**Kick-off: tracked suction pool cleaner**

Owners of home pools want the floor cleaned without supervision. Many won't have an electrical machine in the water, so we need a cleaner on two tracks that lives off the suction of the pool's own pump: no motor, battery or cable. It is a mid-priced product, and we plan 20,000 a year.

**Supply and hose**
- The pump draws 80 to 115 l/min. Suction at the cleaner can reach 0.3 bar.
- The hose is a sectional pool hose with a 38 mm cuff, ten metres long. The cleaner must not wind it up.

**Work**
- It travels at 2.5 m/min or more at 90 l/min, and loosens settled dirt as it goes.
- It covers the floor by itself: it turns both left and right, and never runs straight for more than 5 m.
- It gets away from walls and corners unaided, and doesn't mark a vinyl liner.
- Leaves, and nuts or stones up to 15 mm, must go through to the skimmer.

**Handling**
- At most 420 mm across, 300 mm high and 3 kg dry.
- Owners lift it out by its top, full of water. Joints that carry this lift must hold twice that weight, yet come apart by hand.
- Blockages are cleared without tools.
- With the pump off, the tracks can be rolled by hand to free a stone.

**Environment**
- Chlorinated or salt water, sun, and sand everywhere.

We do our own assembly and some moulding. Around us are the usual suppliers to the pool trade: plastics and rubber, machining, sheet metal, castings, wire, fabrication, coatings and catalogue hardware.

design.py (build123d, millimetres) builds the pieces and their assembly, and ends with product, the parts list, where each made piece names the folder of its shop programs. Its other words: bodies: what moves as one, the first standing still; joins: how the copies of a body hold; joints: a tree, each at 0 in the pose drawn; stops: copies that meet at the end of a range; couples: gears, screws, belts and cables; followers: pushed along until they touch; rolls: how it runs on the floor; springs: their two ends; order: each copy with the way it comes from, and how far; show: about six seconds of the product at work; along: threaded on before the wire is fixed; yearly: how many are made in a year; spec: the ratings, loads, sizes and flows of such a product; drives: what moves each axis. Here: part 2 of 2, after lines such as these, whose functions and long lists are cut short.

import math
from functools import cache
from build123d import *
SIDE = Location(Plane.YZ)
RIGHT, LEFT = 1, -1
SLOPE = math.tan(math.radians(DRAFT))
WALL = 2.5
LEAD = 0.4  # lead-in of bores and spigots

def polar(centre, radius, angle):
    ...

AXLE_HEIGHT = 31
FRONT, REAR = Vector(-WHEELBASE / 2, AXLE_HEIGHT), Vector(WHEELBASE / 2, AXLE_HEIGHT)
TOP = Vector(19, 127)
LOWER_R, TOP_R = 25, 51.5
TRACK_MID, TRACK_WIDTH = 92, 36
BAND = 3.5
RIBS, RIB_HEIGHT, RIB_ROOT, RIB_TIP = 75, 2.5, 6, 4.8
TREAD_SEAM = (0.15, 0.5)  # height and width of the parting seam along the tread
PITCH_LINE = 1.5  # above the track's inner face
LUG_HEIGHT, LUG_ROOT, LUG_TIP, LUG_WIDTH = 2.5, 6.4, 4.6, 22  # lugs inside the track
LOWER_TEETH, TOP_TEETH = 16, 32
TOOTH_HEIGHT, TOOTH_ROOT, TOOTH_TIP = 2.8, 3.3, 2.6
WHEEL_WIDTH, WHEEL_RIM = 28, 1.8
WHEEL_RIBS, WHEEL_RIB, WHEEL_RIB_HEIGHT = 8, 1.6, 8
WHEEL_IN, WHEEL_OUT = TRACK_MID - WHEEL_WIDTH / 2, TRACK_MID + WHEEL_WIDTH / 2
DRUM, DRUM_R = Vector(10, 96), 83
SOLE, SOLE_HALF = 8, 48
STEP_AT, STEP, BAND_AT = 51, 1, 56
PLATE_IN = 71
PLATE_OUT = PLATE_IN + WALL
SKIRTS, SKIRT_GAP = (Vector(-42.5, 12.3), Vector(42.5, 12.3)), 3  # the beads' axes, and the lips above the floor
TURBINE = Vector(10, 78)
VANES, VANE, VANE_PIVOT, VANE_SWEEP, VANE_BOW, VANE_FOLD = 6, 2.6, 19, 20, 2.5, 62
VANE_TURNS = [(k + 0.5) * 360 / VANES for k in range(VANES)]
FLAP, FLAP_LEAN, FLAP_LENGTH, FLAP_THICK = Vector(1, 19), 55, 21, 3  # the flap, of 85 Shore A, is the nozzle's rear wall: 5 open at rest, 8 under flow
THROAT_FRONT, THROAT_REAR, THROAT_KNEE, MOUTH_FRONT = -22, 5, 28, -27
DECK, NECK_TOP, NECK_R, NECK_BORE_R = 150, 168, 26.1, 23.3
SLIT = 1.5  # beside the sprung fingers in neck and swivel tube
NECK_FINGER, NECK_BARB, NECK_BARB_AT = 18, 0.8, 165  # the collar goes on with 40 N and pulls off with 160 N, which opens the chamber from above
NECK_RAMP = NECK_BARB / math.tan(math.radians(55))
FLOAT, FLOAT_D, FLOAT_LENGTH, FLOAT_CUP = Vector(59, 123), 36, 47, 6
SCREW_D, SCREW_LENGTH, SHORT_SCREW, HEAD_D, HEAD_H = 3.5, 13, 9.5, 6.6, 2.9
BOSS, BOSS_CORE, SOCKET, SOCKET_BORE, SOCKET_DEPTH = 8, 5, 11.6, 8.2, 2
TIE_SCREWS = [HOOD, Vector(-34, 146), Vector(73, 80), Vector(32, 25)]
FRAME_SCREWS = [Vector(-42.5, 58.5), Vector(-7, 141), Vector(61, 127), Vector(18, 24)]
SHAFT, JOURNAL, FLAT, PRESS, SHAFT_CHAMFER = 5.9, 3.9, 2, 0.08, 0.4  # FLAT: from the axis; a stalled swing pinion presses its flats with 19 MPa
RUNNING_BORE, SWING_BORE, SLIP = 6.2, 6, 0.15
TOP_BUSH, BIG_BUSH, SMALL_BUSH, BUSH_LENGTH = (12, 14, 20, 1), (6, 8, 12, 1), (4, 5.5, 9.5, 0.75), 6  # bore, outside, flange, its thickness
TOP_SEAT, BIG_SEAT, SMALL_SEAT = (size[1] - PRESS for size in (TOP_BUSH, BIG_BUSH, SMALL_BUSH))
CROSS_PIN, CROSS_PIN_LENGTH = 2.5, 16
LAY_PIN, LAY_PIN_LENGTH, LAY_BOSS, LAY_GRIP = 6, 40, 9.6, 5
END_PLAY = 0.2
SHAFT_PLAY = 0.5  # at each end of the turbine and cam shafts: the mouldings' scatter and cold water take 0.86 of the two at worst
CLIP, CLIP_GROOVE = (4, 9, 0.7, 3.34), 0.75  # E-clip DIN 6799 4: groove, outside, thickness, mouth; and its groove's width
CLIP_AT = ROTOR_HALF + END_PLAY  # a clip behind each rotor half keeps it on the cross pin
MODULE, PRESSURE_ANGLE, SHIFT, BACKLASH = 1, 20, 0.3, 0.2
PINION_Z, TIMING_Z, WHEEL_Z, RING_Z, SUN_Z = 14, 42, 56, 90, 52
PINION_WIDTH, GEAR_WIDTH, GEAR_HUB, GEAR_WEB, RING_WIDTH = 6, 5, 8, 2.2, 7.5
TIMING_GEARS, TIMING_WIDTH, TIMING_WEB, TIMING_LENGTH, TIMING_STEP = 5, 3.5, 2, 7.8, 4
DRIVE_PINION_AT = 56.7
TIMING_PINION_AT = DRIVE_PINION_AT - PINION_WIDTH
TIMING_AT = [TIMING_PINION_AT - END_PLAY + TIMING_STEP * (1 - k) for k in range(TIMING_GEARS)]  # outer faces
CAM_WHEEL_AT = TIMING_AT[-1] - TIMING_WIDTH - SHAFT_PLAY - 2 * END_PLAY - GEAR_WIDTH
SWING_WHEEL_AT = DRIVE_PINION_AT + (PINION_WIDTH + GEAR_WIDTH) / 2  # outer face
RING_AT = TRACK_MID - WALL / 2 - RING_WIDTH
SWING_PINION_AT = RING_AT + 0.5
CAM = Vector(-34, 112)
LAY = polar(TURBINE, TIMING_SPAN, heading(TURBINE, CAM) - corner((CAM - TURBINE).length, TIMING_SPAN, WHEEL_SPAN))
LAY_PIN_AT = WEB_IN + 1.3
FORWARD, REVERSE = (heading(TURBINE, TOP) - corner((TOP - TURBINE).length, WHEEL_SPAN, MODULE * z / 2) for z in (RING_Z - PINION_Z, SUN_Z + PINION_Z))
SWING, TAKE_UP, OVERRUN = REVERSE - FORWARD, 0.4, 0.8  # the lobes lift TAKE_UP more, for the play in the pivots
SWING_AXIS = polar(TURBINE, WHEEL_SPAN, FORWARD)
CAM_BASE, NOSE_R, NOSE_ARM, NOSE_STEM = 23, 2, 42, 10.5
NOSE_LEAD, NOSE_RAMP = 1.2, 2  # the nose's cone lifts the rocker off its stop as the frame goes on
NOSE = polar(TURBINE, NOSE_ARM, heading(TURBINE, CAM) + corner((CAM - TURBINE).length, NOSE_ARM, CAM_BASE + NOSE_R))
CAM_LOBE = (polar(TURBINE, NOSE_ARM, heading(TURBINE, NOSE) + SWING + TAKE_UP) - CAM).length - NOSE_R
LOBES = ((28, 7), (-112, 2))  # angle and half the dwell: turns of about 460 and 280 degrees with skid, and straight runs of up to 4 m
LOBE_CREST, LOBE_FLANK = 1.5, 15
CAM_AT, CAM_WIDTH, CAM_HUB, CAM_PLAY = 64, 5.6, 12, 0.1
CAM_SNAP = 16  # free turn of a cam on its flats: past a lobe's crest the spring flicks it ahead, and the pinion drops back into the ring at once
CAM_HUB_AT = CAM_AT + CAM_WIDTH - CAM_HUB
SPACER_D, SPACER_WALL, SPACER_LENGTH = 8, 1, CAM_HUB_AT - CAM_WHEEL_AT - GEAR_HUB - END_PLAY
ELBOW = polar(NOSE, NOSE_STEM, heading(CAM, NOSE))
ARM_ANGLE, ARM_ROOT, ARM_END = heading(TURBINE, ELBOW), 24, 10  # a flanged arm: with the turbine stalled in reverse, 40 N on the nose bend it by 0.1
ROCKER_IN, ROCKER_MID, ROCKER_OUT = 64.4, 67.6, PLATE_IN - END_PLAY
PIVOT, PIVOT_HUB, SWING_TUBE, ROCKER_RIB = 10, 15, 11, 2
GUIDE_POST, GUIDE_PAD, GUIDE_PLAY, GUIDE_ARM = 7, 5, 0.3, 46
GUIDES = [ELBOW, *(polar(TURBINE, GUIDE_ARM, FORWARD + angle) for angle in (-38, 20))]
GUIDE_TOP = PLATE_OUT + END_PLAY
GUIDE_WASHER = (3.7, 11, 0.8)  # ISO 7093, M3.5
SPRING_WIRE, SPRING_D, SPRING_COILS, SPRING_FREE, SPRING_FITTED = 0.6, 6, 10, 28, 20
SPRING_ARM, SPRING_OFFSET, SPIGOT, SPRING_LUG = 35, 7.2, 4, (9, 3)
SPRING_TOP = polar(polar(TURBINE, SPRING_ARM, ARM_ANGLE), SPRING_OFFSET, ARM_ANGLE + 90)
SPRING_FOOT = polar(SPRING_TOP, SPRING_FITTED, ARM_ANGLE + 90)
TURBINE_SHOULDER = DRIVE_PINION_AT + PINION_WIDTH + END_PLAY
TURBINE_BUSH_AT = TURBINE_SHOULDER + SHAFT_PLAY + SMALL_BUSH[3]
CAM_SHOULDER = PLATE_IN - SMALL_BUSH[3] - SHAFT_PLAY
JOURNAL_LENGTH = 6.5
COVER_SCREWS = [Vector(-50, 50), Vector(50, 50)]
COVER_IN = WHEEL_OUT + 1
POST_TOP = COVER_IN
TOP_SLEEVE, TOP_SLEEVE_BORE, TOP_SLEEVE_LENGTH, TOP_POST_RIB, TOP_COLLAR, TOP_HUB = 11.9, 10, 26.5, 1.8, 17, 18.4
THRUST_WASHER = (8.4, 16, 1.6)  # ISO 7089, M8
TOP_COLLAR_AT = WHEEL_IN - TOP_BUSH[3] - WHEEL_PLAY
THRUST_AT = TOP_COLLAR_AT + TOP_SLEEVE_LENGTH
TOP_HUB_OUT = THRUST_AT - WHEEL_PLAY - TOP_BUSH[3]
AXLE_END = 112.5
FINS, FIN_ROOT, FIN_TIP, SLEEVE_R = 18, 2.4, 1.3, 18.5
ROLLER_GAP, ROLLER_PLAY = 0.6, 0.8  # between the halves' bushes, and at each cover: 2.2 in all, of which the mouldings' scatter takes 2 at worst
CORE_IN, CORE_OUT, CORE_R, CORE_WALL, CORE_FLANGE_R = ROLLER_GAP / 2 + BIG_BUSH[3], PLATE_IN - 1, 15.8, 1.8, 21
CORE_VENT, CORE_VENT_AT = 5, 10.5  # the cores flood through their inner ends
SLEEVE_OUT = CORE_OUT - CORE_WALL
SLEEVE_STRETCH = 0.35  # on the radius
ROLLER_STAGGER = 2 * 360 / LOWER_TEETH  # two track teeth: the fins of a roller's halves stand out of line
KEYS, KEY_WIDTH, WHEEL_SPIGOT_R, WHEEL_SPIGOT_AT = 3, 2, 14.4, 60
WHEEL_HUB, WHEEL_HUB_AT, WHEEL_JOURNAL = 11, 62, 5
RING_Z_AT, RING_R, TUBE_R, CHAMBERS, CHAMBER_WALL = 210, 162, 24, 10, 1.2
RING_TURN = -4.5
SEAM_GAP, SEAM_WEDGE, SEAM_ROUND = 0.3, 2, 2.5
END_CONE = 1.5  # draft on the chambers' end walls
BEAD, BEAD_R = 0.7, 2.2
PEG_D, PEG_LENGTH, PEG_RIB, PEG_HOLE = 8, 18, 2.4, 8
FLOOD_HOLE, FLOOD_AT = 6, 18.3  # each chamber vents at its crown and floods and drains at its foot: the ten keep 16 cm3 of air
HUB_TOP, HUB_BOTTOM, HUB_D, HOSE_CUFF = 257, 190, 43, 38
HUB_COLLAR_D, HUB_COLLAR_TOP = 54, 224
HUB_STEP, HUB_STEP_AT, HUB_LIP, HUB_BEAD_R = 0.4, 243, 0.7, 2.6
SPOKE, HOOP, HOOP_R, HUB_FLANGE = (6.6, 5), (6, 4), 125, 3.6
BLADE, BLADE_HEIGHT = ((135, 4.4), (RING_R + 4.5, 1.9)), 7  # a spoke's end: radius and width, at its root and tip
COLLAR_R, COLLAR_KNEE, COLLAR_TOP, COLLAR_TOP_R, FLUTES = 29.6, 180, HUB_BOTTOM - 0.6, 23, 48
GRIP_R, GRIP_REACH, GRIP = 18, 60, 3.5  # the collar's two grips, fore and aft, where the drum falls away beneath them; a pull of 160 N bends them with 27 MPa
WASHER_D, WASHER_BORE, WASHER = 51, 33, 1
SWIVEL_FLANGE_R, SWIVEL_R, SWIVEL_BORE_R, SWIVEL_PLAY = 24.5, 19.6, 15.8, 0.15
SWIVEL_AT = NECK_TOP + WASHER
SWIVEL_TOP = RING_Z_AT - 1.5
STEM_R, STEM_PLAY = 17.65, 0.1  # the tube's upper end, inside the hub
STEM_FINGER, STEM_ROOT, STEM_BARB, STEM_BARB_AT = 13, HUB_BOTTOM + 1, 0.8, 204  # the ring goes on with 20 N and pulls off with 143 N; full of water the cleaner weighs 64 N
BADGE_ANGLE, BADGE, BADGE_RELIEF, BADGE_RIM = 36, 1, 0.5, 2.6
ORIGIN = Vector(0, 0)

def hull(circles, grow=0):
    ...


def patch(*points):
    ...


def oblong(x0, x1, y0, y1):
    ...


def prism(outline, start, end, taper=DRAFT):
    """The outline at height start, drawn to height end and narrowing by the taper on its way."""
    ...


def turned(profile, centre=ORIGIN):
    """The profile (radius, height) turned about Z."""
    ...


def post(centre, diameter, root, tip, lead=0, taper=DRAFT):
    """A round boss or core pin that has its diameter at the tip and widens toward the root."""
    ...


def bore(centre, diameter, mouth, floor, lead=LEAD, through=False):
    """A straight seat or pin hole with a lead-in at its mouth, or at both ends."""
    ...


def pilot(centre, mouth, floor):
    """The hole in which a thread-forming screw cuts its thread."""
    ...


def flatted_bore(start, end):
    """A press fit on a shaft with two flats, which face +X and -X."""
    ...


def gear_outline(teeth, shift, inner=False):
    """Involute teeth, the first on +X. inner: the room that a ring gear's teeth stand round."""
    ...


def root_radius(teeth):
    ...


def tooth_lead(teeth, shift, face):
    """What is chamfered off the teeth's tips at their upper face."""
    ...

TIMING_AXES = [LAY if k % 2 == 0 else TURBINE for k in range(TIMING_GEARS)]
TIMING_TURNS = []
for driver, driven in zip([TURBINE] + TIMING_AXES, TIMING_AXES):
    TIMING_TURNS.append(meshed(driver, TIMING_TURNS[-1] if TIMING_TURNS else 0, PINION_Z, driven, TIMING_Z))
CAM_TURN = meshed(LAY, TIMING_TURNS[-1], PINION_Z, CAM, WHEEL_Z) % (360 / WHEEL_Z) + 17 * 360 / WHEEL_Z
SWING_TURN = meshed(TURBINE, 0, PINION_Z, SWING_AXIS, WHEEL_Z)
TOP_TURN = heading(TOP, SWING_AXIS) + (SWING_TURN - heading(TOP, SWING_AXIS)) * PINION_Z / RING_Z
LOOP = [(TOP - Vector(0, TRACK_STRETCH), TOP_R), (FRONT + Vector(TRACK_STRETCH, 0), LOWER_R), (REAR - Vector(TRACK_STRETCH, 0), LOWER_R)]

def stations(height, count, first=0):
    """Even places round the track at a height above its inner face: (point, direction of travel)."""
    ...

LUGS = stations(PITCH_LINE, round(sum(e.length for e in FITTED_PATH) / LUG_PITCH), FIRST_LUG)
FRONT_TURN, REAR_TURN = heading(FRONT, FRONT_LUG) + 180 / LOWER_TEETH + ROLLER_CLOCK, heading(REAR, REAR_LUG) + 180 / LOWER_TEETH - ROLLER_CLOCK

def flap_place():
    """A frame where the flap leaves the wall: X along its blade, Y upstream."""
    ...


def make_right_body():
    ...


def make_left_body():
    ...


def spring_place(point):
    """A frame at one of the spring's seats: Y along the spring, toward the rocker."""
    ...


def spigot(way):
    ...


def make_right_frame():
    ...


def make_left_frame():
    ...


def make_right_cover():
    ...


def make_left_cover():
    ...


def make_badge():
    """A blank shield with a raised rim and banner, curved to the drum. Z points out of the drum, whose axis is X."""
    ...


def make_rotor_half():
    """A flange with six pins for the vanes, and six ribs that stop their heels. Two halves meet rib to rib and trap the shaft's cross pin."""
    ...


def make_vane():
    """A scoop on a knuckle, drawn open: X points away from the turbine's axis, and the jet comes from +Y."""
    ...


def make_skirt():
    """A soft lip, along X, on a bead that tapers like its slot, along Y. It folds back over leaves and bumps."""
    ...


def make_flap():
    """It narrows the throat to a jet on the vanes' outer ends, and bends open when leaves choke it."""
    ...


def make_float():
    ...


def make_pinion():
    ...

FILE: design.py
@cache
def make_gear_wheel():
    rim, hub = root_radius(WHEEL_Z) - WALL, SHAFT / 2 + WALL + 0.3
    with BuildPart() as gear:
        extrude(gear_outline(WHEEL_Z, -SHIFT), amount=GEAR_WIDTH)
        for face, floor in ((0, (GEAR_WIDTH - GEAR_WEB) / 2), (GEAR_WIDTH, (GEAR_WIDTH + GEAR_WEB) / 2)):
            add(turned([(hub, face), (rim, face), (rim - 0.5, floor), (hub + 0.5, floor)]), mode=Mode.SUBTRACT)
        add(post(ORIGIN, 2 * hub - 0.4, GEAR_WIDTH, GEAR_HUB))
        add([tooth_lead(WHEEL_Z, -SHIFT, GEAR_WIDTH), flatted_bore(0, GEAR_HUB)], mode=Mode.SUBTRACT)
    return gear.part


@cache
def make_timing_gear():
    rim, hub = root_radius(TIMING_Z) - WALL, SHAFT / 2 + 2
    with BuildPart() as gear:
        extrude(gear_outline(TIMING_Z, -SHIFT), amount=TIMING_WIDTH)
        add(turned([(hub, 0), (rim, 0), (rim - 0.5, TIMING_WIDTH - TIMING_WEB), (hub + 0.5, TIMING_WIDTH - TIMING_WEB)]), mode=Mode.SUBTRACT)
        add(prism(gear_outline(PINION_Z, SHIFT), TIMING_WIDTH, TIMING_LENGTH, 0))
        add(bore(ORIGIN, RUNNING_BORE, 0, TIMING_LENGTH, through=True), mode=Mode.SUBTRACT)
    return gear.part


@cache
def make_cam():
    """A long and a short lobe. The left cam is the same piece turned over, so the tracks reverse in turn."""
    hub = SHAFT / 2 + WALL + 0.3
    with BuildPart() as cam:
        with BuildSketch(mode=Mode.PRIVATE) as outline:
            Circle(CAM_BASE)
            for lobe, dwell in LOBES:
                foot, crest = CAM_BASE - 2 * LOBE_CREST, CAM_LOBE - LOBE_CREST
                corners = ((foot, -dwell - LOBE_FLANK), (crest, -dwell), (crest, dwell), (foot, dwell + LOBE_FLANK))
                add(hull([(polar(ORIGIN, radius, lobe + angle), LOBE_CREST) for radius, angle in corners]))
        extrude(outline.sketch, amount=CAM_WIDTH)
        for face, floor in ((0, (CAM_WIDTH - WALL) / 2), (CAM_WIDTH, (CAM_WIDTH + WALL) / 2)):
            add(turned([(hub, face), (CAM_BASE - WALL, face), (CAM_BASE - WALL - 0.5, floor), (hub + 0.5, floor)]), mode=Mode.SUBTRACT)
            for lobe, dwell in LOBES:
                add(prism(hull([(polar(ORIGIN, CAM_BASE, lobe + way * dwell), 1.7) for way in (-1, 1)]), face, floor, 5), mode=Mode.SUBTRACT)
        # The hub's bore is waisted, so that the cam can run ahead of the shaft's flats
        end, flat = CAM_WIDTH - CAM_HUB, FLAT + CAM_PLAY / 2
        add(post(ORIGIN, 2 * hub - 0.4, 0, end))
        waist = [Rot(0, 0, way * CAM_SNAP / 2) * prism(oblong(-flat, flat, -SHAFT, SHAFT), end, CAM_WIDTH, 0) for way in (1, -1)]
        add(bore(ORIGIN, SHAFT + CAM_PLAY, end, CAM_WIDTH, through=True) & (waist[0] + waist[1]), mode=Mode.SUBTRACT)
    return cam.part


@cache
def make_cam_spacer():
    """It keeps the right cam under its follower."""
    with BuildPart() as spacer:
        with BuildSketch():
            Circle(SPACER_D / 2)
            Circle(SPACER_D / 2 - SPACER_WALL, mode=Mode.SUBTRACT)
        extrude(amount=SPACER_LENGTH)
    return spacer.part


@cache
def make_rocker(side):
    """It swings about the turbine shaft: a ribbed plate carries the swing shaft, and an arm follows the cam."""
    tube_in, tube_out = SWING_WHEEL_AT + END_PLAY, SWING_PINION_AT - END_PLAY
    plate = [(TURBINE, ARM_ROOT / 2), *((at, GUIDE_PAD) for at in GUIDES[1:])]
    arm = [(TURBINE, ARM_ROOT / 2), (ELBOW, ARM_END / 2)]
    with BuildPart() as rocker:
        with BuildSketch(Plane.XY.offset(ROCKER_MID)):
            add([hull(plate), hull(arm), hull([(ELBOW, GUIDE_POST / 2), (NOSE, NOSE_R)])])
        extrude(amount=ROCKER_OUT - ROCKER_MID)
        # A flange runs round plate and arm, and ribs lead to the swing shaft and the nose
        add(prism(hull(plate) + hull(arm), ROCKER_MID, ROCKER_IN, 1) - prism(hull(plate, -ROCKER_RIB) + hull(arm, -ROCKER_RIB), ROCKER_IN, ROCKER_MID, 1))
        for start, end in ((TURBINE, polar(TURBINE, GUIDE_ARM - 2.5, FORWARD)), (ELBOW, NOSE)):
            add(prism(hull([(start, ROCKER_RIB / 2), (end, ROCKER_RIB / 2)]), ROCKER_MID, ROCKER_IN, 1))
        add(post(TURBINE, PIVOT_HUB, ROCKER_MID, TURBINE_SHOULDER + SHAFT_PLAY))
        add(post(TURBINE, PIVOT + 0.2, ROCKER_OUT, TURBINE_SHOULDER), mode=Mode.SUBTRACT)
        for tip in (tube_in, tube_out):
            add(post(SWING_AXIS, SWING_TUBE, ROCKER_MID, tip))
        add(bore(SWING_AXIS, SWING_BORE, tube_out, tube_in), mode=Mode.SUBTRACT)
        add(turned([(0, ROCKER_MID), (NOSE_R, ROCKER_MID), (NOSE_R, CAM_AT), (NOSE_R - NOSE_LEAD, CAM_AT - NOSE_RAMP), (0, CAM_AT - NOSE_RAMP)], NOSE))
        # Three guide posts pass the frame's slots, and washers behind the frame keep the rocker flat under the tooth forces
        for at in GUIDES:
            add([post(at, GUIDE_POST, ROCKER_MID, ROCKER_IN), post(at, GUIDE_POST, ROCKER_MID, GUIDE_TOP, taper=0)])
            add(pilot(at, GUIDE_TOP, ROCKER_IN), mode=Mode.SUBTRACT)
        add(spring_place(SPRING_TOP) * prism(oblong(-SPRING_LUG[0] / 2, SPRING_LUG[0] / 2, 0, SPRING_LUG[1]), ROCKER_IN, ROCKER_OUT, 0))
        add(spring_place(SPRING_TOP) * spigot(-1))
        if side == LEFT:
            mirror(about=Plane.XY, mode=Mode.REPLACE)
    return rocker.part


def make_right_rocker():
    return make_rocker(RIGHT)


def make_left_rocker():
    return make_rocker(LEFT)


@cache
def make_spring():
    with BuildPart() as spring:
        with BuildSketch():
            Circle(SPRING_D / 2)
            Circle(SPRING_D / 2 - SPRING_WIRE, mode=Mode.SUBTRACT)
        extrude(amount=SPRING_FITTED)
    return spring.part


# Each shaft: its ends, the length of the journal at each end, and its pairs of flats
SHAFTS = {
    "turbine": (-TURBINE_SHOULDER - JOURNAL_LENGTH, TURBINE_SHOULDER + JOURNAL_LENGTH, JOURNAL_LENGTH,
                [(-TURBINE_SHOULDER, -DRIVE_PINION_AT), (TIMING_PINION_AT, TURBINE_SHOULDER)]),
    "cam": (-CAM_SHOULDER - JOURNAL_LENGTH, CAM_SHOULDER + JOURNAL_LENGTH, JOURNAL_LENGTH,
            [(-CAM_SHOULDER, END_PLAY - CAM_HUB_AT), (CAM_WHEEL_AT, CAM_SHOULDER)]),
    "swing": (SWING_WHEEL_AT - GEAR_HUB, SWING_PINION_AT + PINION_WIDTH, 0,
              [(SWING_WHEEL_AT - GEAR_HUB, SWING_WHEEL_AT), (SWING_PINION_AT, SWING_PINION_AT + PINION_WIDTH)]),
    "axle": (-AXLE_END, AXLE_END, 0, []),
}


@cache
def make_shaft(kind):
    start, end, journal, flats = SHAFTS[kind]
    tip = (JOURNAL if journal else SHAFT) / 2
    nose = [(0, 0), (tip - SHAFT_CHAMFER, 0), (tip, SHAFT_CHAMFER)]
    if journal:
        nose += [(tip, journal), (SHAFT / 2 - SHAFT_CHAMFER / 2, journal), (SHAFT / 2, journal + SHAFT_CHAMFER / 2)]
    with BuildPart() as shaft:
        add(turned([(r, start + z) for r, z in nose] + [(r, end - z) for r, z in nose[::-1]]))
        for low, high in flats:
            add([prism(oblong(way * FLAT, way * SHAFT, -SHAFT, SHAFT), low, high, 0) for way in (1, -1)], mode=Mode.SUBTRACT)
        if kind == "turbine":
            Cylinder(CROSS_PIN / 2, 2 * SHAFT, rotation=(0, 90, 0), mode=Mode.SUBTRACT)
            # The clips bear on the grooves' square outer walls; the inner edges are chamfered for the rotor halves to pass
            groove = [(CLIP[0] / 2, 0), (SHAFT / 2 - SHAFT_CHAMFER, 0), (SHAFT, -SHAFT / 2 - SHAFT_CHAMFER), (SHAFT, CLIP_GROOVE), (CLIP[0] / 2, CLIP_GROOVE)]
            add([turned([(r, side * (CLIP_AT + z)) for r, z in groove]) for side in (RIGHT, LEFT)], mode=Mode.SUBTRACT)
    return shaft.part


def make_turbine_shaft():
    return make_shaft("turbine")


def make_cam_shaft():
    return make_shaft("cam")


def make_swing_shaft():
    return make_shaft("swing")


def make_axle():
    return make_shaft("axle")


@cache
def make_wheel_sleeve():
    with BuildPart() as sleeve:
        with BuildSketch():
            Circle(TOP_SLEEVE / 2)
            Circle(TOP_SLEEVE_BORE / 2, mode=Mode.SUBTRACT)
        extrude(amount=TOP_SLEEVE_LENGTH)
        chamfer(sleeve.edges().group_by(Axis.Z)[-1].sort_by(SortBy.RADIUS)[-1], SHAFT_CHAMFER)
    return sleeve.part


# ---------------------------------------------------------------- tracks, wheels and rollers

def block(point, way, root, tip, low, high):
    """A rib or lug across the track: root wide at low, tip wide at high, both measured outward from the point."""
    return Pos(point) * Rot(0, 0, way) * patch((-root / 2, -low), (root / 2, -low), (tip / 2, -high), (-tip / 2, -high))


@cache
def make_track():
    """It is drawn as moulded, 1% short, so it lies in its three wheels by what they stretch it."""
    seam, seam_width = TREAD_SEAM
    with BuildPart() as track:
        for sunk, width in ((seam, TRACK_WIDTH), (0, seam_width)):
            with BuildSketch():
                add(hull(LOOP, BAND - sunk))
                add([block(point, way, RIB_ROOT - 2 * sunk, RIB_TIP - 2 * sunk, -0.5, RIB_HEIGHT) for point, way in stations(BAND, RIBS)])
                add(hull(LOOP, BAND + RIB_HEIGHT - sunk), mode=Mode.INTERSECT)
                add(hull(LOOP), mode=Mode.SUBTRACT)
            extrude(amount=width / 2, both=True)
        # The lugs take the wheels' teeth and run between their flanges
        with BuildSketch():
            add([block(point, way, LUG_ROOT + 0.2, LUG_TIP, 0.2 - PITCH_LINE, -PITCH_LINE - LUG_HEIGHT) for point, way in LUGS])
        extrude(amount=LUG_WIDTH / 2, both=True)
    return track.part


def wheel_rim(radius, teeth, way):
    """Toothed rim and web of a track wheel, with a flange at its outer (way 1) or inner (-1) face."""
    floor = radius - TOOTH_HEIGHT
    with BuildPart() as wheel:
        with BuildSketch(mode=Mode.PRIVATE) as outline:
            Circle(floor)
            add([block(polar(ORIGIN, floor, 360 * k / teeth), 360 * k / teeth + 90, TOOTH_ROOT, TOOTH_TIP, -0.2, TOOTH_HEIGHT - 0.05) for k in range(teeth)])
        flanged, plain = TRACK_MID + way * WHEEL_WIDTH / 2, TRACK_MID - way * WHEEL_WIDTH / 2
        add([post(ORIGIN, 2 * radius, flanged, flanged - way * WALL, taper=0), prism(outline.sketch, flanged - way * WALL, plain)])
        add([post(ORIGIN, 2 * (floor - WHEEL_RIM - 0.2), face, TRACK_MID + side * WALL / 2) for face, side in ((WHEEL_IN, -1), (WHEEL_OUT, 1))], mode=Mode.SUBTRACT)
    return wheel.part


@cache
def make_top_wheel():
    """It drives the track: forward by its ring gear, in reverse by its sun gear."""
    web, ends = RING_AT + RING_WIDTH, ((WHEEL_IN, 1), (TOP_HUB_OUT, -1))
    with BuildPart() as wheel:
        add(wheel_rim(TOP_R, TOP_TEETH, -1))
        with BuildSketch(mode=Mode.PRIVATE) as ribs:
            Circle(TOP_HUB / 2 - 1)
            with PolarLocations(0, WHEEL_RIBS):
                Rectangle(TOP_R - TOOTH_HEIGHT - 1, WHEEL_RIB, align=(Align.MIN, Align.CENTER))
        add([prism(ribs.sketch, TRACK_MID, TRACK_MID + WHEEL_RIB_HEIGHT), *(post(ORIGIN, TOP_HUB, TRACK_MID, end) for end, way in ends)])
        for end, way in ends:
            add([post(ORIGIN, TOP_SLEEVE + 1.2, end, TRACK_MID), bore(ORIGIN, TOP_SEAT, end, end + way * BUSH_LENGTH)], mode=Mode.SUBTRACT)
        ring = post(ORIGIN, 2 * (TOP_R - TOOTH_HEIGHT - 1), RING_AT, web, taper=0) - prism(gear_outline(RING_Z, SHIFT, True), RING_AT, web)
        sun = prism(gear_outline(SUN_Z, -SHIFT), web, RING_AT) - post(ORIGIN, 2 * (root_radius(SUN_Z) - WALL), RING_AT, web)
        add([ring, sun])
    return wheel.part


def keys(inner, outer, width):
    with BuildSketch() as sketch:
        with PolarLocations((inner + outer) / 2, KEYS):
            Rectangle(outer - inner, width)
    return sketch.sketch


WHEEL_BUSH_AT = COVER_IN - ROLLER_PLAY - BIG_BUSH[3]


@cache
def make_lower_wheel():
    """It runs on a bush outside and on its own hub inside. Its slotted spigot passes the frame and turns the roller core."""
    with BuildPart() as wheel:
        add(wheel_rim(LOWER_R, LOWER_TEETH, 1))
        add(post(ORIGIN, 2 * WHEEL_SPIGOT_R, TRACK_MID, WHEEL_SPIGOT_AT, LEAD))
        add(post(ORIGIN, 2 * (WHEEL_SPIGOT_R - WALL), WHEEL_SPIGOT_AT, TRACK_MID - WALL / 2), mode=Mode.SUBTRACT)
        add([prism(key, WHEEL_SPIGOT_AT, CORE_OUT - 2) for key in keys(WHEEL_SPIGOT_R - 4, WHEEL_SPIGOT_R + 1, KEY_WIDTH + 0.4).faces()], mode=Mode.SUBTRACT)
        add([post(ORIGIN, BIG_BUSH[2], TRACK_MID, WHEEL_BUSH_AT), post(ORIGIN, WHEEL_HUB, TRACK_MID, WHEEL_HUB_AT)])
        add(post(ORIGIN, RUNNING_BORE + LEAD, WHEEL_BUSH_AT, WHEEL_HUB_AT + WHEEL_JOURNAL), mode=Mode.SUBTRACT)
        add(bore(ORIGIN, RUNNING_BORE, WHEEL_HUB_AT, WHEEL_HUB_AT + WHEEL_JOURNAL), mode=Mode.SUBTRACT)
        add(bore(ORIGIN, BIG_SEAT, WHEEL_BUSH_AT, WHEEL_BUSH_AT - BUSH_LENGTH), mode=Mode.SUBTRACT)
    return wheel.part


def core_body(grow=0):
    """The roller core's tapered outside, with the keys that turn the sleeve."""
    radius = CORE_R + grow + (SLEEVE_OUT - CORE_IN) * SLOPE
    with BuildSketch() as outline:
        Circle(radius)
        add(Rot(0, 0, 180 / KEYS) * keys(radius - 1, radius + 0.9, KEY_WIDTH + 0.8))
    return prism(outline.sketch, SLEEVE_OUT, CORE_IN)


@cache
def make_roller_core():
    inner = CORE_R - CORE_WALL
    with BuildPart() as core:
        add(core_body())
        add(post(ORIGIN, 2 * CORE_FLANGE_R, SLEEVE_OUT, CORE_OUT))
        # Hollow, with three ribs for the wheel's spigot and a seat for the bush
        add(post(ORIGIN, 2 * inner, CORE_OUT, CORE_IN + CORE_WALL), mode=Mode.SUBTRACT)
        add([prism(key, CORE_IN + CORE_WALL, CORE_OUT - 2, 0.5) & post(ORIGIN, 2 * inner + 1, CORE_OUT, CORE_IN) for key in keys(inner - 3, inner + 2, KEY_WIDTH + 1).faces()])
        add(post(ORIGIN, BIG_BUSH[2], CORE_IN, CORE_IN + BUSH_LENGTH))
        add(bore(ORIGIN, BIG_SEAT, CORE_IN, CORE_IN + BUSH_LENGTH), mode=Mode.SUBTRACT)
        add([post(polar(ORIGIN, CORE_VENT_AT, (k + 0.5) * 360 / KEYS), CORE_VENT, CORE_IN, CORE_IN + CORE_WALL, taper=0) for k in range(KEYS)], mode=Mode.SUBTRACT)
    return core.part


@cache
def make_fin_sleeve():
    with BuildPart() as sleeve:
        with BuildSketch(Plane.XY.offset(CORE_IN)):
            Circle(SLEEVE_R)
            add([block(ORIGIN, 360 * k / FINS + 90, FIN_ROOT, FIN_TIP, SLEEVE_R - 0.2, AXLE_HEIGHT - FIN_TIP / 2) for k in range(FINS)])
            with PolarLocations(AXLE_HEIGHT - FIN_TIP / 2, FINS):
                Circle(FIN_TIP / 2)
        extrude(amount=SLEEVE_OUT - CORE_IN)
        add(core_body(-SLEEVE_STRETCH), mode=Mode.SUBTRACT)
    return sleeve.part


# ---------------------------------------------------------------- swivel and ring, drawn upright about Z

def swivel_radius(height):
    return SWIVEL_R - (height - SWIVEL_AT) * SLOPE


@cache
def make_swivel_collar():
    """It clicks over the neck's two fingers, and holds the swivel tube down on its washer."""
    inside, keeper = NECK_R + NECK_BARB + SWIVEL_PLAY, SWIVEL_AT + WALL + 2 * SWIVEL_PLAY
    running = swivel_radius(keeper) + SWIVEL_PLAY
    with BuildPart() as collar:
        with BuildSketch(mode=Mode.PRIVATE) as fluted:
            Circle(COLLAR_R)
            with PolarLocations(COLLAR_R + 0.3, FLUTES, start_angle=180 / FLUTES):
                Circle(0.9, mode=Mode.SUBTRACT)
        # The mould parts at the grips' underside, so the skirt narrows downward from there
        add(prism(fluted.sketch, COLLAR_TOP, DECK))
        add(turned([(0, DECK), (COLLAR_R + 1, DECK), (COLLAR_R + 1, COLLAR_KNEE), (COLLAR_TOP_R, COLLAR_TOP), (0, COLLAR_TOP)]), mode=Mode.INTERSECT)
        add(prism(hull([(Vector(0, way * (GRIP_REACH - GRIP_R)), GRIP_R) for way in (-1, 1)]), COLLAR_KNEE + 1, COLLAR_KNEE + 1 + GRIP))
        # Inside: the lip under the barbs, the room for the tube's flange, and the sleeve in which the tube turns
        lip = [(inside, DECK), (NECK_R + 0.25, DECK + 3), (NECK_R + 0.1, NECK_BARB_AT + 0.05), (inside, NECK_BARB_AT + NECK_RAMP + 0.1)]
        room = [(inside - 0.2, COLLAR_KNEE - 1), (COLLAR_TOP_R - 0.2, COLLAR_TOP - 4), (running + 2.25, COLLAR_TOP - 4), (running + 2.05, keeper)]
        sleeve = [(running + LEAD, keeper), (running, keeper + LEAD), (swivel_radius(COLLAR_TOP) + SWIVEL_PLAY, COLLAR_TOP)]
        add(turned([(0, DECK), *lip, *room, *sleeve, (0, COLLAR_TOP)]), mode=Mode.SUBTRACT)
    return collar.part


def stem_radius(height):
    return STEM_R - (height - HUB_BOTTOM) * SLOPE


def stem_barb(play=0):
    """The barb on the swivel tube's fingers, or with play its room in the hub: it holds at 66 degrees and leads in at 15."""
    foot = stem_radius(STEM_BARB_AT) + play
    crest = STEM_BARB_AT + STEM_BARB / math.tan(math.radians(66))
    return [(foot, STEM_BARB_AT), (foot + STEM_BARB, crest), (foot + STEM_BARB, crest + 1), (foot - 0.05, crest + 1 + STEM_BARB / math.tan(math.radians(15)))]


def stem_slits():
    """The slits beside the finger on +X."""
    inner = SWIVEL_BORE_R - 3
    return [prism(oblong(inner, 2 * SWIVEL_FLANGE_R, at, at + SLIT), STEM_ROOT, SWIVEL_TOP, 0) for at in (STEM_FINGER / 2, -STEM_FINGER / 2 - SLIT)]


@cache
def make_swivel_tube():
    """Its flange turns on the washer; the hub stands on its step, and two sprung fingers hold it there."""
    flange, step, top = SWIVEL_AT + WALL, HUB_BOTTOM, SWIVEL_TOP
    journal = [(SWIVEL_FLANGE_R, SWIVEL_AT), (SWIVEL_FLANGE_R, flange), (swivel_radius(flange), flange), (swivel_radius(step), step)]
    stem = [(STEM_R, step), (stem_radius(top - 1), top - 1), (stem_radius(top) - LEAD, top)]
    barb, edge = stem_barb(), (STEM_FINGER + SLIT) / 2
    with BuildPart() as tube:
        add(turned([(SWIVEL_BORE_R + 0.4, SWIVEL_AT), *journal, *stem, (SWIVEL_BORE_R, top)]))
        ring = turned([(STEM_R - 1, barb[0][1]), *barb, (STEM_R - 1, barb[-1][1])])
        add(ring & prism(oblong(-SWIVEL_FLANGE_R, SWIVEL_FLANGE_R, -edge, edge), STEM_ROOT, top, 0))
        add([Rot(0, 0, turn) * slit for turn in (0, 180) for slit in stem_slits()], mode=Mode.SUBTRACT)
    return tube.part


@cache
def make_swivel_washer():
    with BuildPart() as washer:
        with BuildSketch():
            Circle(WASHER_D / 2)
            Circle(WASHER_BORE / 2, mode=Mode.SUBTRACT)
        extrude(amount=WASHER)
    return washer.part

@cache
def make_hub():
    """Tube, collar, ten spokes and a hoop; each spoke ends in a cross peg for two chambers. The ring's plane is z = 0."""
    top, bottom, collar = HUB_TOP - RING_Z_AT, HUB_BOTTOM - RING_Z_AT, HUB_COLLAR_TOP - RING_Z_AT
    step, flange, rim = HUB_STEP_AT - RING_Z_AT, HUB_FLANGE - HUB_BEAD_R, HUB_COLLAR_D / 2
    neck = HUB_D / 2 + (top - step) * SLOPE
    with BuildPart() as spoke:
        with BuildSketch(Plane.YZ.offset(rim - 2)):
            Ellipse(SPOKE[0] / 2, SPOKE[1] / 2)
        extrude(amount=BLADE[0][0] - rim + 3)
        # Between two chambers the spoke runs on as an upright blade
        (start, wide), (end, narrow) = BLADE
        for way in (1, -1):
            add(prism(patch((start, -wide / 2), (end, -narrow / 2), (end, narrow / 2), (start, wide / 2)), 0, way * BLADE_HEIGHT / 2, 2))
        # The pegs are ribbed, so that water passes beside them into the chambers
        reach = PEG_LENGTH / 2 - SEAM_GAP
        with BuildSketch(mode=Mode.PRIVATE) as cross:
            Rectangle(PEG_D + 1, PEG_RIB)
            Rectangle(PEG_RIB, PEG_D + 1)
        peg = turned([(0, 2.4), (PEG_D / 2, 2.4), (PEG_D / 2, 5 - reach), (PEG_D / 2 - 1.5, 2 - reach), (0, 2 - reach)]) & prism(cross.sketch, -reach, reach, 0)
        add([chamber_end(0, way) * peg for way in (1, -1)])
    upper_tube = [(HUB_D / 2 - 0.5, top), (HUB_D / 2, top - 0.7), (neck, step), (neck + HUB_STEP, step), (neck + HUB_STEP + step * SLOPE, flange)]
    collar_wall = [(rim - 2.3, flange), (rim - 2.1, collar), (rim - 0.2, collar), (rim, 0), (rim, -HUB_BEAD_R)]
    lower_tube = [(HUB_D / 2, -HUB_BEAD_R), (HUB_D / 2, bottom + 3), (HUB_D / 2 + HUB_LIP, bottom + 1), (HUB_D / 2 + HUB_LIP, bottom)]
    # The lower bore goes over the swivel tube's stem, whose barbs click out above a ledge
    ledge = [(radius, height - RING_Z_AT) for radius, height in stem_barb(STEM_PLAY)[:2]]
    swivel_seat = [(STEM_R + STEM_PLAY + LEAD, bottom), (stem_radius(HUB_BOTTOM + 1) + STEM_PLAY, bottom + 1), *ledge]
    # The upper bore is the taper socket for the 38 mm cuff of a sectional pool hose
    hose_socket = [(HOSE_CUFF / 2, top - 1), (HOSE_CUFF / 2 + LEAD, top)]
    with BuildPart() as hub:
        with BuildSketch(Plane.XZ):
            add(patch(*upper_tube, *collar_wall, *lower_tube, *swivel_seat, *hose_socket))
            with Locations((rim, 0)):
                Circle(HUB_BEAD_R)
            with Locations((HOOP_R, 0)):
                Ellipse(HOOP[0] / 2, HOOP[1] / 2)
        revolve(axis=Axis.Z)
        with PolarLocations(0, CHAMBERS):
            add(spoke.part)
    return hub.part


def chamber_end(angle, way):
    """A frame on the end wall beside the spoke at angle: its origin on the wall's centre, Z out of the chamber."""
    gap = SEAM_GAP + TUBE_R * math.tan(math.radians(SEAM_WEDGE))
    return Rot(0, 0, angle) * Pos(RING_R, way * gap) * Rot(0, 0, -way * SEAM_WEDGE) * Rot(90 * way, 0, 0)


CHAMBER_SPAN = 360 / CHAMBERS
CHAMBER_ENDS = [chamber_end(SEAM_WEDGE, 1), chamber_end(SEAM_WEDGE + CHAMBER_SPAN, -1)]
# A peg hole in each end wall; the vent is at the top of the first, the drain at the foot of the second
CHAMBER_HOLES = [*((end, PEG_HOLE) for end in CHAMBER_ENDS), *((Pos(0, 0, way * FLOOD_AT) * end, FLOOD_HOLE) for end, way in zip(CHAMBER_ENDS, (1, -1)))]


def chamber_body(depth):
    """The chamber's outside, or with depth its inside. Its first end is square to Y."""
    with BuildPart() as chamber:
        with BuildSketch(Plane.XZ):
            with Locations((RING_R, 0)):
                Circle(TUBE_R - depth)
        revolve(axis=Axis.Z, revolution_arc=CHAMBER_SPAN + 2 * SEAM_WEDGE)
        reach = 1.5 * TUBE_R
        for end in CHAMBER_ENDS:
            add(end * turned([(0, -depth), (reach, -depth - reach * math.tan(math.radians(END_CONE))), (reach, TUBE_R), (0, TUBE_R)]), mode=Mode.SUBTRACT)
        fillet([e for f in chamber.faces().filter_by(GeomType.CONE) for e in f.edges() if e.geom_type != GeomType.LINE and e.length > 1], SEAM_ROUND - depth)
        # A bead round its middle
        add(Rot(0, 0, SEAM_WEDGE + CHAMBER_SPAN / 2) * Pos(RING_R, 0) * Rot(90, 0, 30) * Solid.make_torus(TUBE_R + BEAD - BEAD_R, BEAD_R - depth))
    return chamber.part


@cache
def make_chamber():
    with BuildPart() as chamber:
        add(chamber_body(0))
        add(chamber_body(CHAMBER_WALL), mode=Mode.SUBTRACT)
        add([place * post(ORIGIN, size, -4, 1, taper=0) for place, size in CHAMBER_HOLES], mode=Mode.SUBTRACT)
    return chamber.part


# ---------------------------------------------------------------- bought parts

@cache
def make_bush(size):
    inside, outside, flange, thick = size
    end = thick - BUSH_LENGTH
    with BuildPart() as bush:
        add(turned([(inside / 2, end), (outside / 2 - 0.3, end), (outside / 2, end + 0.5), (outside / 2, 0),
                    (flange / 2, 0), (flange / 2, thick), (inside / 2 + 0.3, thick), (inside / 2, thick - 0.3)]))
    return bush.part


@cache
def make_screw(length):
    with BuildPart() as screw:
        add(turned([(0, -length), (0.35, -length), (SCREW_D / 2, 2.8 - length), (SCREW_D / 2, 0), (HEAD_D / 2, 0), (HEAD_D / 2, 1.7), (2.25, HEAD_H), (0, HEAD_H)]))
        with BuildSketch(Plane.XY.offset(HEAD_H)):
            Rectangle(3.8, 0.9)
            Rectangle(0.9, 3.8)
        extrude(amount=-1.6, mode=Mode.SUBTRACT)
    return screw.part


@cache
def make_pin(diameter, length):
    with BuildPart() as pin:
        Cylinder(diameter / 2, length, align=(Align.CENTER, Align.CENTER, Align.MIN))
        chamfer(pin.edges().filter_by(GeomType.CIRCLE), diameter / 10)
    return pin.part


@cache
def make_washer(size):
    inside, outside, thick = size
    with BuildPart() as washer:
        with BuildSketch():
            Circle(outside / 2)
            Circle(inside / 2, mode=Mode.SUBTRACT)
        extrude(amount=thick)
    return washer.part


@cache
def make_clip():
    groove, outside, thick, mouth = CLIP
    with BuildPart() as clip:
        with BuildSketch():
            Circle(outside / 2)
            Circle(groove / 2, mode=Mode.SUBTRACT)
            Rectangle(outside, mouth, align=(Align.MIN, Align.CENTER), mode=Mode.SUBTRACT)
        extrude(amount=thick)
    return clip.part


# ---------------------------------------------------------------- assembly

def across(centre, side, out=0, turn=0, inward=False):
    """The place of a round piece on one side, out from the seam, its Z pointing outward or inward."""
    return SIDE * Pos(centre.X, centre.Y, side * out) * Rot(0, 0, turn) * Rot(180 * ((side == LEFT) != inward), 0, 0)


def point(centre, out=0):
    return [out, centre.X, centre.Y]


SIDES = (RIGHT, LEFT)
ROLLERS = [(axle, side, turn + (side == LEFT) * ROLLER_STAGGER) for axle, turn in ((FRONT, FRONT_TURN), (REAR, REAR_TURN)) for side in SIDES]
VANE_PIVOTS = [polar(TURBINE, VANE_PIVOT, turn) for turn in VANE_TURNS]
MAST = Pos(0, DRUM.X, 0)

if __name__ == "__main__":
    assembly = Compound(children=[
        SIDE * make_right_body(),  # Right body-1
        SIDE * make_left_body(),  # Left body-1
        SIDE * make_right_frame(),  # Right frame-1
        SIDE * make_left_frame(),  # Left frame-1
        SIDE * make_right_cover(),  # Right cover-1
        SIDE * make_left_cover(),  # Left cover-1
        Pos(*point(DRUM)) * Rot(90 - BADGE_ANGLE, 0, 0) * make_badge(),  # Badge-1
        across(FLOAT, RIGHT) * make_float(),  # Float-1
        SIDE * flap_place() * Rot(90, 0, 0) * make_flap(),  # Flap-1
        *[SIDE * Pos(at) * Rot(0, 0, -90) * Rot(90 * side, 0, 0) * make_skirt() for side in SIDES for at in SKIRTS],  # Skirt
        *[across(TURBINE, side) * make_rotor_half() for side in SIDES],  # Rotor half
        *[across(pivot, RIGHT, 0, turn) * make_vane() for pivot, turn in zip(VANE_PIVOTS, VANE_TURNS)],  # Vane
        across(TURBINE, RIGHT) * make_turbine_shaft(),  # Turbine shaft-1
        across(TURBINE, RIGHT) * Rot(0, 90, 0) * Pos(0, 0, -CROSS_PIN_LENGTH / 2) * make_pin(CROSS_PIN, CROSS_PIN_LENGTH),  # Cross pin-1
        *[across(TURBINE, side, CLIP_AT) * make_clip() for side in SIDES],  # Rotor clip
        *[across(TURBINE, side, DRIVE_PINION_AT) * make_pinion() for side in SIDES],  # Pinion
        *[across(SWING_AXIS, side, SWING_PINION_AT, SWING_TURN) * make_pinion() for side in SIDES],  # Pinion
        across(TURBINE, RIGHT, DRIVE_PINION_AT, inward=True) * make_pinion(),  # Pinion-5
        *[across(SWING_AXIS, side, SWING_WHEEL_AT, SWING_TURN, inward=True) * make_gear_wheel() for side in SIDES],  # Gear wheel
        across(CAM, RIGHT, CAM_WHEEL_AT, CAM_TURN) * make_gear_wheel(),  # Gear wheel-3
        *[across(SWING_AXIS, side, 0, SWING_TURN) * make_swing_shaft() for side in SIDES],  # Swing shaft
        *[across(axis, RIGHT, out, turn, inward=True) * make_timing_gear() for axis, out, turn in zip(TIMING_AXES, TIMING_AT, TIMING_TURNS)],  # Timing gear
        across(LAY, RIGHT, LAY_PIN_AT) * make_pin(LAY_PIN, LAY_PIN_LENGTH),  # Timing pin-1
        across(CAM, RIGHT, 0, CAM_TURN) * make_cam_shaft(),  # Cam shaft-1
        *[across(CAM, side, CAM_AT, CAM_TURN + CAM_SNAP / 2) * make_cam() for side in SIDES],  # Cam
        across(CAM, RIGHT, CAM_WHEEL_AT + GEAR_HUB) * make_cam_spacer(),  # Cam spacer-1
        *[across(TURBINE, side, TURBINE_BUSH_AT, inward=True) * make_bush(SMALL_BUSH) for side in SIDES],  # End bush
        *[across(CAM, side, PLATE_IN, inward=True) * make_bush(SMALL_BUSH) for side in SIDES],  # End bush
        SIDE * make_right_rocker(),  # Right rocker-1
        SIDE * make_left_rocker(),  # Left rocker-1
        *[SIDE * spring_place(SPRING_FOOT) * Pos(0, 0, side * ROCKER_MID) * Rot(-90, 0, 0) * make_spring() for side in SIDES],  # Rocker spring
        *[across(at, side, GUIDE_TOP) * make_washer(GUIDE_WASHER) for side in SIDES for at in GUIDES],  # Guide washer
        *[across(at, side, GUIDE_TOP + GUIDE_WASHER[2]) * make_screw(SHORT_SCREW) for side in SIDES for at in GUIDES],  # Guide screw
        *[across(TOP, side, 0, TOP_TURN) * make_top_wheel() for side in SIDES],  # Top wheel
        *[across(TOP, side, at, inward=at == WHEEL_IN) * make_bush(TOP_BUSH) for side in SIDES for at in (WHEEL_IN, TOP_HUB_OUT)],  # Top bush
        *[across(TOP, side, TOP_COLLAR_AT) * make_wheel_sleeve() for side in SIDES],  # Wheel sleeve
        *[across(TOP, side, THRUST_AT) * make_washer(THRUST_WASHER) for side in SIDES],  # Thrust washer
        *[across(axle, side, 0, turn) * make_lower_wheel() for axle, side, turn in ROLLERS],  # Lower wheel
        *[across(axle, side, 0, turn) * make_roller_core() for axle, side, turn in ROLLERS],  # Roller core
        *[across(axle, side, 0, turn) * make_fin_sleeve() for axle, side, turn in ROLLERS],  # Fin sleeve
        *[across(axle, side, WHEEL_BUSH_AT) * make_bush(BIG_BUSH) for axle, side, turn in ROLLERS],  # Wheel bush
        *[across(axle, side, CORE_IN, inward=True) * make_bush(BIG_BUSH) for axle, side, turn in ROLLERS],  # Roller bush
        *[across(axle, RIGHT) * make_axle() for axle in (FRONT, REAR)],  # Axle
        *[SIDE * Pos(0, 0, side * TRACK_MID) * make_track() for side in SIDES],  # Track
        *[across(at, RIGHT, SOCKET_DEPTH + WALL) * make_screw(SCREW_LENGTH) for at in TIE_SCREWS],  # Body screw
        *[across(at, side, PLATE_OUT) * make_screw(SCREW_LENGTH) for side in SIDES for at in FRAME_SCREWS],  # Frame screw
        *[across(at, side, POST_TOP + WALL) * make_screw(SCREW_LENGTH) for side in SIDES for at in COVER_SCREWS + [TOP]],  # Cover screw
        MAST * Pos(0, 0, NECK_TOP) * make_swivel_washer(),  # Swivel washer-1
        MAST * make_swivel_tube(),  # Swivel tube-1
        MAST * make_swivel_collar(),  # Swivel collar-1
        MAST * Pos(0, 0, RING_Z_AT) * Rot(0, 0, RING_TURN) * make_hub(),  # Hub-1
        *[MAST * Pos(0, 0, RING_Z_AT) * Rot(0, 0, RING_TURN - SEAM_WEDGE + k * CHAMBER_SPAN) * make_chamber() for k in range(CHAMBERS)],  # Ring chamber
    ])

BLUE, WHITE, STEEL = "#103ea6 plastic", "#ecebe4 plastic", "stainless steel"
ACETAL, STAINLESS = "acetal (POM)", "stainless steel 316"
ACROSS = [1, 0, 0]


def made(name, material, finish, **more):
    return {name: {"folder": name.lower().replace(" ", "_"), "material": material, "finish": finish, **more}}


def bush(size, grams):
    return {"bought": f"flanged plain bush {size[0]} x {size[1]} x {BUSH_LENGTH}, flange {size[2]}, acetal",
            "material": ACETAL, "finish": "dark grey plastic", "grams": grams}


def stainless(name, **more):
    return {"bought": name, "material": STAINLESS, "finish": STEEL, **more}


def copies(name, *numbers):
    return [f"{name}-{n}" for n in numbers]


def of_side(name, n, count):
    """The count copies of a piece on side n: 1 is the right, 2 the left."""
    return copies(name, *range(count * (n - 1) + 1, count * n + 1))


def hinge(name, centre, out, on="body", **more):
    return {"name": name, "type": "hinge", "on": on, "moves": name, "at": point(centre, out), "axis": ACROSS, **more}


def put(names, way, travel):
    return {"put": names if isinstance(names, list) else [names], "from": way, "travel": travel}


def outward(side):
    return [side, 0, 0]


HANDED = [(1, RIGHT, "right", "Right"), (2, LEFT, "left", "Left")]
ROLLER_NAMES = [f"{end} {hand} roller" for end in ("front", "rear") for hand in ("right", "left")]
UP = [0, 0, 1]


def frame_steps(n, side, Hand):
    """A side frame with its bushes, sleeve, rocker, spring and swing gears."""
    return [
        {"put": [f"{Hand} frame-1"]},
        put(copies("End bush", n, n + 2), outward(-side), 25),
        put(f"Wheel sleeve-{n}", outward(side), 35),
        put(f"{Hand} rocker-1", outward(-side), 35),
        put(of_side("Guide washer", n, len(GUIDES)), outward(side), 40),
        put(of_side("Guide screw", n, len(GUIDES)), outward(side), 45),
        put(f"Rocker spring-{n}", outward(-side), 25),
        {"group": f"swing gear {n}", "steps": [{"put": [f"Swing shaft-{n}"]}, put(f"Gear wheel-{n}", outward(-side), 15)]},
        put(f"@swing gear {n}", outward(-side), 45),
        put(f"Pinion-{n + 2}", outward(side), 30),
    ]


product = {
    "name": "Tracked suction pool cleaner",
    "yearly": 20000,
    "pieces": {
        **made("Right body", "ASA", BLUE), **made("Left body", "ASA", BLUE),
        **made("Right frame", "ASA", BLUE), **made("Left frame", "ASA", BLUE),
        **made("Right cover", "ASA", BLUE), **made("Left cover", "ASA", BLUE),
        **made("Badge", "ASA", "#b4bbc8 plastic"),
        **made("Float", "foam", "white plastic"),
        **made("Flap", "TPU", "grey rubber"),
        **made("Skirt", "TPE", "black rubber"),
        **made("Rotor half", ACETAL, WHITE), **made("Vane", "PP", "grey plastic"),
        **made("Pinion", ACETAL, WHITE), **made("Gear wheel", ACETAL, WHITE), **made("Timing gear", ACETAL, WHITE), **made("Cam", ACETAL, "#202226 plastic"),
        **made("Cam spacer", ACETAL, WHITE),
        **made("Right rocker", ACETAL, "grey plastic"), **made("Left rocker", ACETAL, "grey plastic"),
        **made("Rocker spring", STAINLESS, STEEL), **made("Wheel sleeve", STAINLESS, STEEL),
        **made("Turbine shaft", STAINLESS, STEEL), **made("Cam shaft", STAINLESS, STEEL), **made("Swing shaft", STAINLESS, STEEL), **made("Axle", STAINLESS, STEEL),
        **made("Top wheel", ACETAL, "#202226 plastic"), **made("Lower wheel", ACETAL, "#202226 plastic"),
        **made("Roller core", "PP", BLUE),
        **made("Fin sleeve", "TPE", "#049bcd plastic"),
        **made("Track", "rubber EPDM", "black rubber"),
        **made("Swivel washer", STAINLESS, STEEL),
        **made("Swivel tube", ACETAL, "#2e3134 plastic"), **made("Swivel collar", ACETAL, "#2e3134 plastic"),
        **made("Hub", "PP", BLUE),
        **made("Ring chamber", "LDPE", "translucent white plastic", flexible=True),
        "Top bush": bush(TOP_BUSH, 0.56), "Wheel bush": bush(BIG_BUSH, 0.28), "Roller bush": bush(BIG_BUSH, 0.28), "End bush": bush(SMALL_BUSH, 0.15),
        "Cross pin": stainless(f"ISO2338 {CROSS_PIN}x{CROSS_PIN_LENGTH}"),
        "Rotor clip": stainless(f"DIN6799 {CLIP[0]}"),
        "Timing pin": stainless(f"ISO2338 {LAY_PIN}x{LAY_PIN_LENGTH}"),
        "Guide washer": stainless("large washer ISO7093 M3.5, 11 x 0.8, stainless", grams=0.5),
        "Thrust washer": stainless("ISO7089 M8"),
        "Guide screw": stainless(f"TAPPING {SCREW_D}x{SHORT_SCREW}"),
        **{f"{name} screw": stainless(f"TAPPING {SCREW_D}x{SCREW_LENGTH}") for name in ("Body", "Frame", "Cover")},
    },
    "bodies": {
        "body": ["Right body-1", "Left body-1"],
        "turbine": ["Turbine shaft-1", "Cross pin-1", *copies("Rotor half", 1, 2), *copies("Rotor clip", 1, 2), *copies("Pinion", 1, 2, 5)],
        **{f"vane {n}": [f"Vane-{n}"] for n in range(1, VANES + 1)},
        **{f"timing gear {n}": [f"Timing gear-{n}"] for n in range(1, TIMING_GEARS + 1)},
        "cams": ["Cam shaft-1", "Gear wheel-3", "Cam spacer-1", *copies("Cam", 1, 2)],
        **{f"{hand} rocker": [f"{Hand} rocker-1", *of_side("Guide washer", n, len(GUIDES)), *of_side("Guide screw", n, len(GUIDES))] for n, side, hand, Hand in HANDED},
        **{f"{hand} swing gear": [f"Swing shaft-{n}", f"Gear wheel-{n}", f"Pinion-{n + 2}"] for n, side, hand, Hand in HANDED},
        **{f"{hand} top wheel": [f"Top wheel-{n}", *of_side("Top bush", n, 2)] for n, side, hand, Hand in HANDED},
        **{name: [f"{piece}-{n}" for piece in ("Lower wheel", "Roller core", "Fin sleeve", "Wheel bush", "Roller bush")] for n, name in enumerate(ROLLER_NAMES, 1)},
        "swivel": ["Swivel tube-1", "Hub-1", *copies("Ring chamber", *range(1, CHAMBERS + 1))],
    },
    "joins": [
        ["Badge-1", "Right body-1", "glue"], ["Badge-1", "Left body-1", "glue"],
        ["Timing pin-1", "Right body-1", "press"], ["Axle-1", "Left cover-1", "press"], ["Axle-2", "Left cover-1", "press"],
        ["Swivel collar-1", "Right body-1", "snap"], ["Swivel collar-1", "Left body-1", "snap"],
        ["Hub-1", "Swivel tube-1", "snap"],
        # A chamber has no barb: it is sprung in between two pegs that face each other
        *[[f"Ring chamber-{n}", "Hub-1", "snap"] for n in range(1, CHAMBERS + 1)],
        # The cross pin is a push fit, and the rotor halves shut it in
        *[[name, "Turbine shaft-1", "press"] for name in ("Cross pin-1", *copies("Rotor half", 1, 2), *copies("Pinion", 1, 2, 5))],
        *[[name, "Turbine shaft-1", "snap"] for name in copies("Rotor clip", 1, 2)],
        ["Gear wheel-3", "Cam shaft-1", "press"],
        *[[a, b, "press"] for n, side, hand, Hand in HANDED for a, b in (
            (f"End bush-{n}", f"{Hand} frame-1"), (f"End bush-{n + 2}", f"{Hand} frame-1"),
            (f"Gear wheel-{n}", f"Swing shaft-{n}"), (f"Pinion-{n + 2}", f"Swing shaft-{n}"), (f"Wheel sleeve-{n}", f"{Hand} frame-1"),
            *((name, f"Top wheel-{n}") for name in of_side("Top bush", n, 2)))],
        *[[f"{a}-{n}", f"{b}-{n}", "press"] for n in range(1, 5) for a, b in (("Wheel bush", "Lower wheel"), ("Roller bush", "Roller core"), ("Fin sleeve", "Roller core"))],
    ],
    "joints": [
        hinge("turbine", TURBINE, 0),
        *[hinge(f"vane {n}", pivot, 0, on="turbine", range=[0, VANE_FOLD], holds_by="load") for n, pivot in enumerate(VANE_PIVOTS, 1)],
        *[hinge(f"timing gear {n}", axis, out - TIMING_LENGTH / 2) for n, (axis, out) in enumerate(zip(TIMING_AXES, TIMING_AT), 1)],
        hinge("cams", CAM, 0),
        *[hinge(f"{hand} rocker", TURBINE, side * ROCKER_MID, range=[-OVERRUN, SWING + OVERRUN]) for n, side, hand, Hand in HANDED],
        *[hinge(f"{hand} swing gear", SWING_AXIS, side * PLATE_OUT, on=f"{hand} rocker") for n, side, hand, Hand in HANDED],
        *[hinge(f"{hand} top wheel", TOP, side * TRACK_MID) for n, side, hand, Hand in HANDED],
        *[hinge(name, axle, side * BAND_AT) for name, (axle, side, turn) in zip(ROLLER_NAMES, ROLLERS)],
        {"name": "swivel", "type": "hinge", "on": "body", "moves": "swivel", "at": [0, DRUM.X, COLLAR_KNEE], "axis": UP},
    ],
    "stops": [{"joint": f"vane {n}", "at": at, "between": [f"Vane-{n}", "Rotor half-1"]} for n in range(1, VANES + 1) for at in (0, VANE_FOLD)],
    "couples": [
        {"follows": "timing gear 1", "drive": "turbine", "ratio": -PINION_Z / TIMING_Z, "between": ["Timing gear-1", "Pinion-5"]},
        *[{"follows": f"timing gear {n + 1}", "drive": f"timing gear {n}", "ratio": -PINION_Z / TIMING_Z, "between": copies("Timing gear", n + 1, n)}
          for n in range(1, TIMING_GEARS)],
        {"follows": "cams", "drive": f"timing gear {TIMING_GEARS}", "ratio": -PINION_Z / WHEEL_Z, "between": ["Gear wheel-3", f"Timing gear-{TIMING_GEARS}"]},
        *[{"follows": f"{hand} swing gear", "drive": "turbine", "ratio": -PINION_Z / WHEEL_Z, "between": [f"Gear wheel-{n}", f"Pinion-{n}"]}
          for n, side, hand, Hand in HANDED],
        # These are the forward meshes; while a lobe holds a rocker over, its top wheel follows by -PINION_Z / SUN_Z instead
        *[{"follows": f"{hand} top wheel", "drive": f"{hand} swing gear", "ratio": PINION_Z / RING_Z, "between": [f"Top wheel-{n}", f"Pinion-{n + 2}"]}
          for n, side, hand, Hand in HANDED],
        *[{"follows": ROLLER_NAMES[k - 1], "drive": f"{hand} top wheel", "between": [f"Lower wheel-{k}", f"Top wheel-{n}"], "belt": f"Track-{n}"}
          for n, side, hand, Hand in HANDED for k in (n, n + 2)],
    ],
    "followers": [{"joint": f"{hand} rocker", "between": [f"{Hand} rocker-1", f"Cam-{n}"], "toward": -1} for n, side, hand, Hand in HANDED],
    "springs": [{"copy": f"Rocker spring-{n}", "from": ["body", point(SPRING_FOOT, side * ROCKER_MID)], "to": [f"{hand} rocker", point(SPRING_TOP, side * ROCKER_MID)]}
                for n, side, hand, Hand in HANDED],
    "rolls": {"along": [0, -1, 0], "wheels": [[name, f"Fin sleeve-{n}"] for n, name in enumerate(ROLLER_NAMES, 1)], "driven_by": ROLLER_NAMES[0]},
    # The pump's suction is the only supply, so there is no wiring. 90 l/min leave the nozzle at 4 m/s, 28 from the turbine's axis,
    # and lose 0.17 bar; the vanes give 0.06 N m at 230 rpm and 0.09 stalled. A skid turn takes about 0.04.
    "drives": [{"joint": "turbine", "by": ["Right body-1", "Rotor half-1"], "rated": 0.06, "peak": 0.09, "speed": 1380}],
    "order": [
        {"put": ["Left body-1"]},
        {"group": "rotor", "steps": [
            {"put": ["Turbine shaft-1"]},
            put("Cross pin-1", [0, 1, 0], 20),
            put("Rotor half-2", outward(LEFT), 80),
            put(copies("Vane", *range(1, VANES + 1)), outward(RIGHT), 95),
            put("Rotor half-1", outward(RIGHT), 80),
            put(copies("Rotor clip", 1, 2), [0, -1, 0], 45)]},
        put("@rotor", outward(RIGHT), 80),
        put(["Flap-1", "Float-1"], outward(RIGHT), 40),
        {"group": "right half", "steps": [{"put": ["Right body-1"]}, put("Timing pin-1", outward(RIGHT), 55)]},
        put("@right half", outward(RIGHT), 80),
        put(copies("Body screw", 1, 2, 3, 4), outward(RIGHT), 90),
        {"group": "cam wheel", "steps": [{"put": ["Cam shaft-1"]}, put("Gear wheel-3", outward(RIGHT), 55)]},
        put("@cam wheel", outward(RIGHT), 160),
        *[put(f"Timing gear-{n}", outward(RIGHT), 55) for n in range(TIMING_GEARS, 0, -1)],
        put(["Pinion-5", "Cam spacer-1"], outward(RIGHT), 45),
        *[step for n, side, hand, Hand in HANDED for step in (
            put([f"Pinion-{n}", f"Cam-{n}"], outward(side), 25),
            put(of_side("Skirt", n, len(SKIRTS)), outward(side), 80),
            {"group": f"{hand} frame", "steps": frame_steps(n, side, Hand)},
            put(f"@{hand} frame", outward(side), 30),
            put(of_side("Frame screw", n, len(FRAME_SCREWS)), outward(side), 50))],
        *[step for n, (axle, side, turn) in enumerate(ROLLERS, 1) for step in (
            {"group": f"roller {n}", "steps": [{"put": [f"Roller core-{n}"]}, put(f"Roller bush-{n}", outward(-side), 15), put(f"Fin sleeve-{n}", outward(-side), 75)]},
            put(f"@roller {n}", [0, math.copysign(0.8, axle.X), -0.6], 80))],
        *[step for n, side, hand, Hand in HANDED for step in (
            {"group": f"top wheel {n}", "steps": [{"put": [f"Top wheel-{n}"]}, put(f"Top bush-{2 * n - 1}", outward(-side), 15), put(f"Top bush-{2 * n}", outward(side), 15)]},
            put(f"@top wheel {n}", outward(side), 45),
            put(f"Thrust washer-{n}", outward(side), 15),
            put(f"Track-{n}", outward(side), 45),
            put(copies("Lower wheel", n, n + 2), outward(side), 60),
            put(copies("Wheel bush", n, n + 2), outward(side), 20))],
        put(copies("Axle", 1, 2), outward(RIGHT), 235),
        *[step for n, side, hand, Hand in HANDED for step in (
            put(f"{Hand} cover-1", outward(side), 20),
            put(of_side("Cover screw", n, len(COVER_SCREWS) + 1), outward(side), 35))],
        put("Badge-1", [0, -math.cos(math.radians(BADGE_ANGLE)), math.sin(math.radians(BADGE_ANGLE))], 30),
        put("Swivel washer-1", UP, 30),
        put("Swivel tube-1", UP, 30),
        put("Swivel collar-1", UP, 60),
        {"group": "ring", "steps": [
            {"put": ["Hub-1"]},
            *[put(f"Ring chamber-{k + 1}", list(polar(ORIGIN, 1, RING_TURN + (k + 0.5) * CHAMBER_SPAN)), 50) for k in range(CHAMBERS)]]},
        put("@ring", UP, 30),
    ],
    "show": [
        {"move": {"turbine": -3600, "swivel": 60}, "seconds": 2.5, "steady": True},
        {"move": {"turbine": -8640, "swivel": 240}, "seconds": 3.5, "steady": True},
    ],
    "spec": {
        "size": [370, 370, 260],
        "loads": [{"joint": "turbine", "newton_metres": 0.15}],  # stalled at 115 l/min
        "grams": 2300,
        "flows": [{"of": "water", "bar": 0.3, "in": [0, (THROAT_FRONT + FLAP.X) / 2, SOLE + 3], "out": [0, DRUM.X, HUB_TOP - 3], "bore": 8}],
    },
}
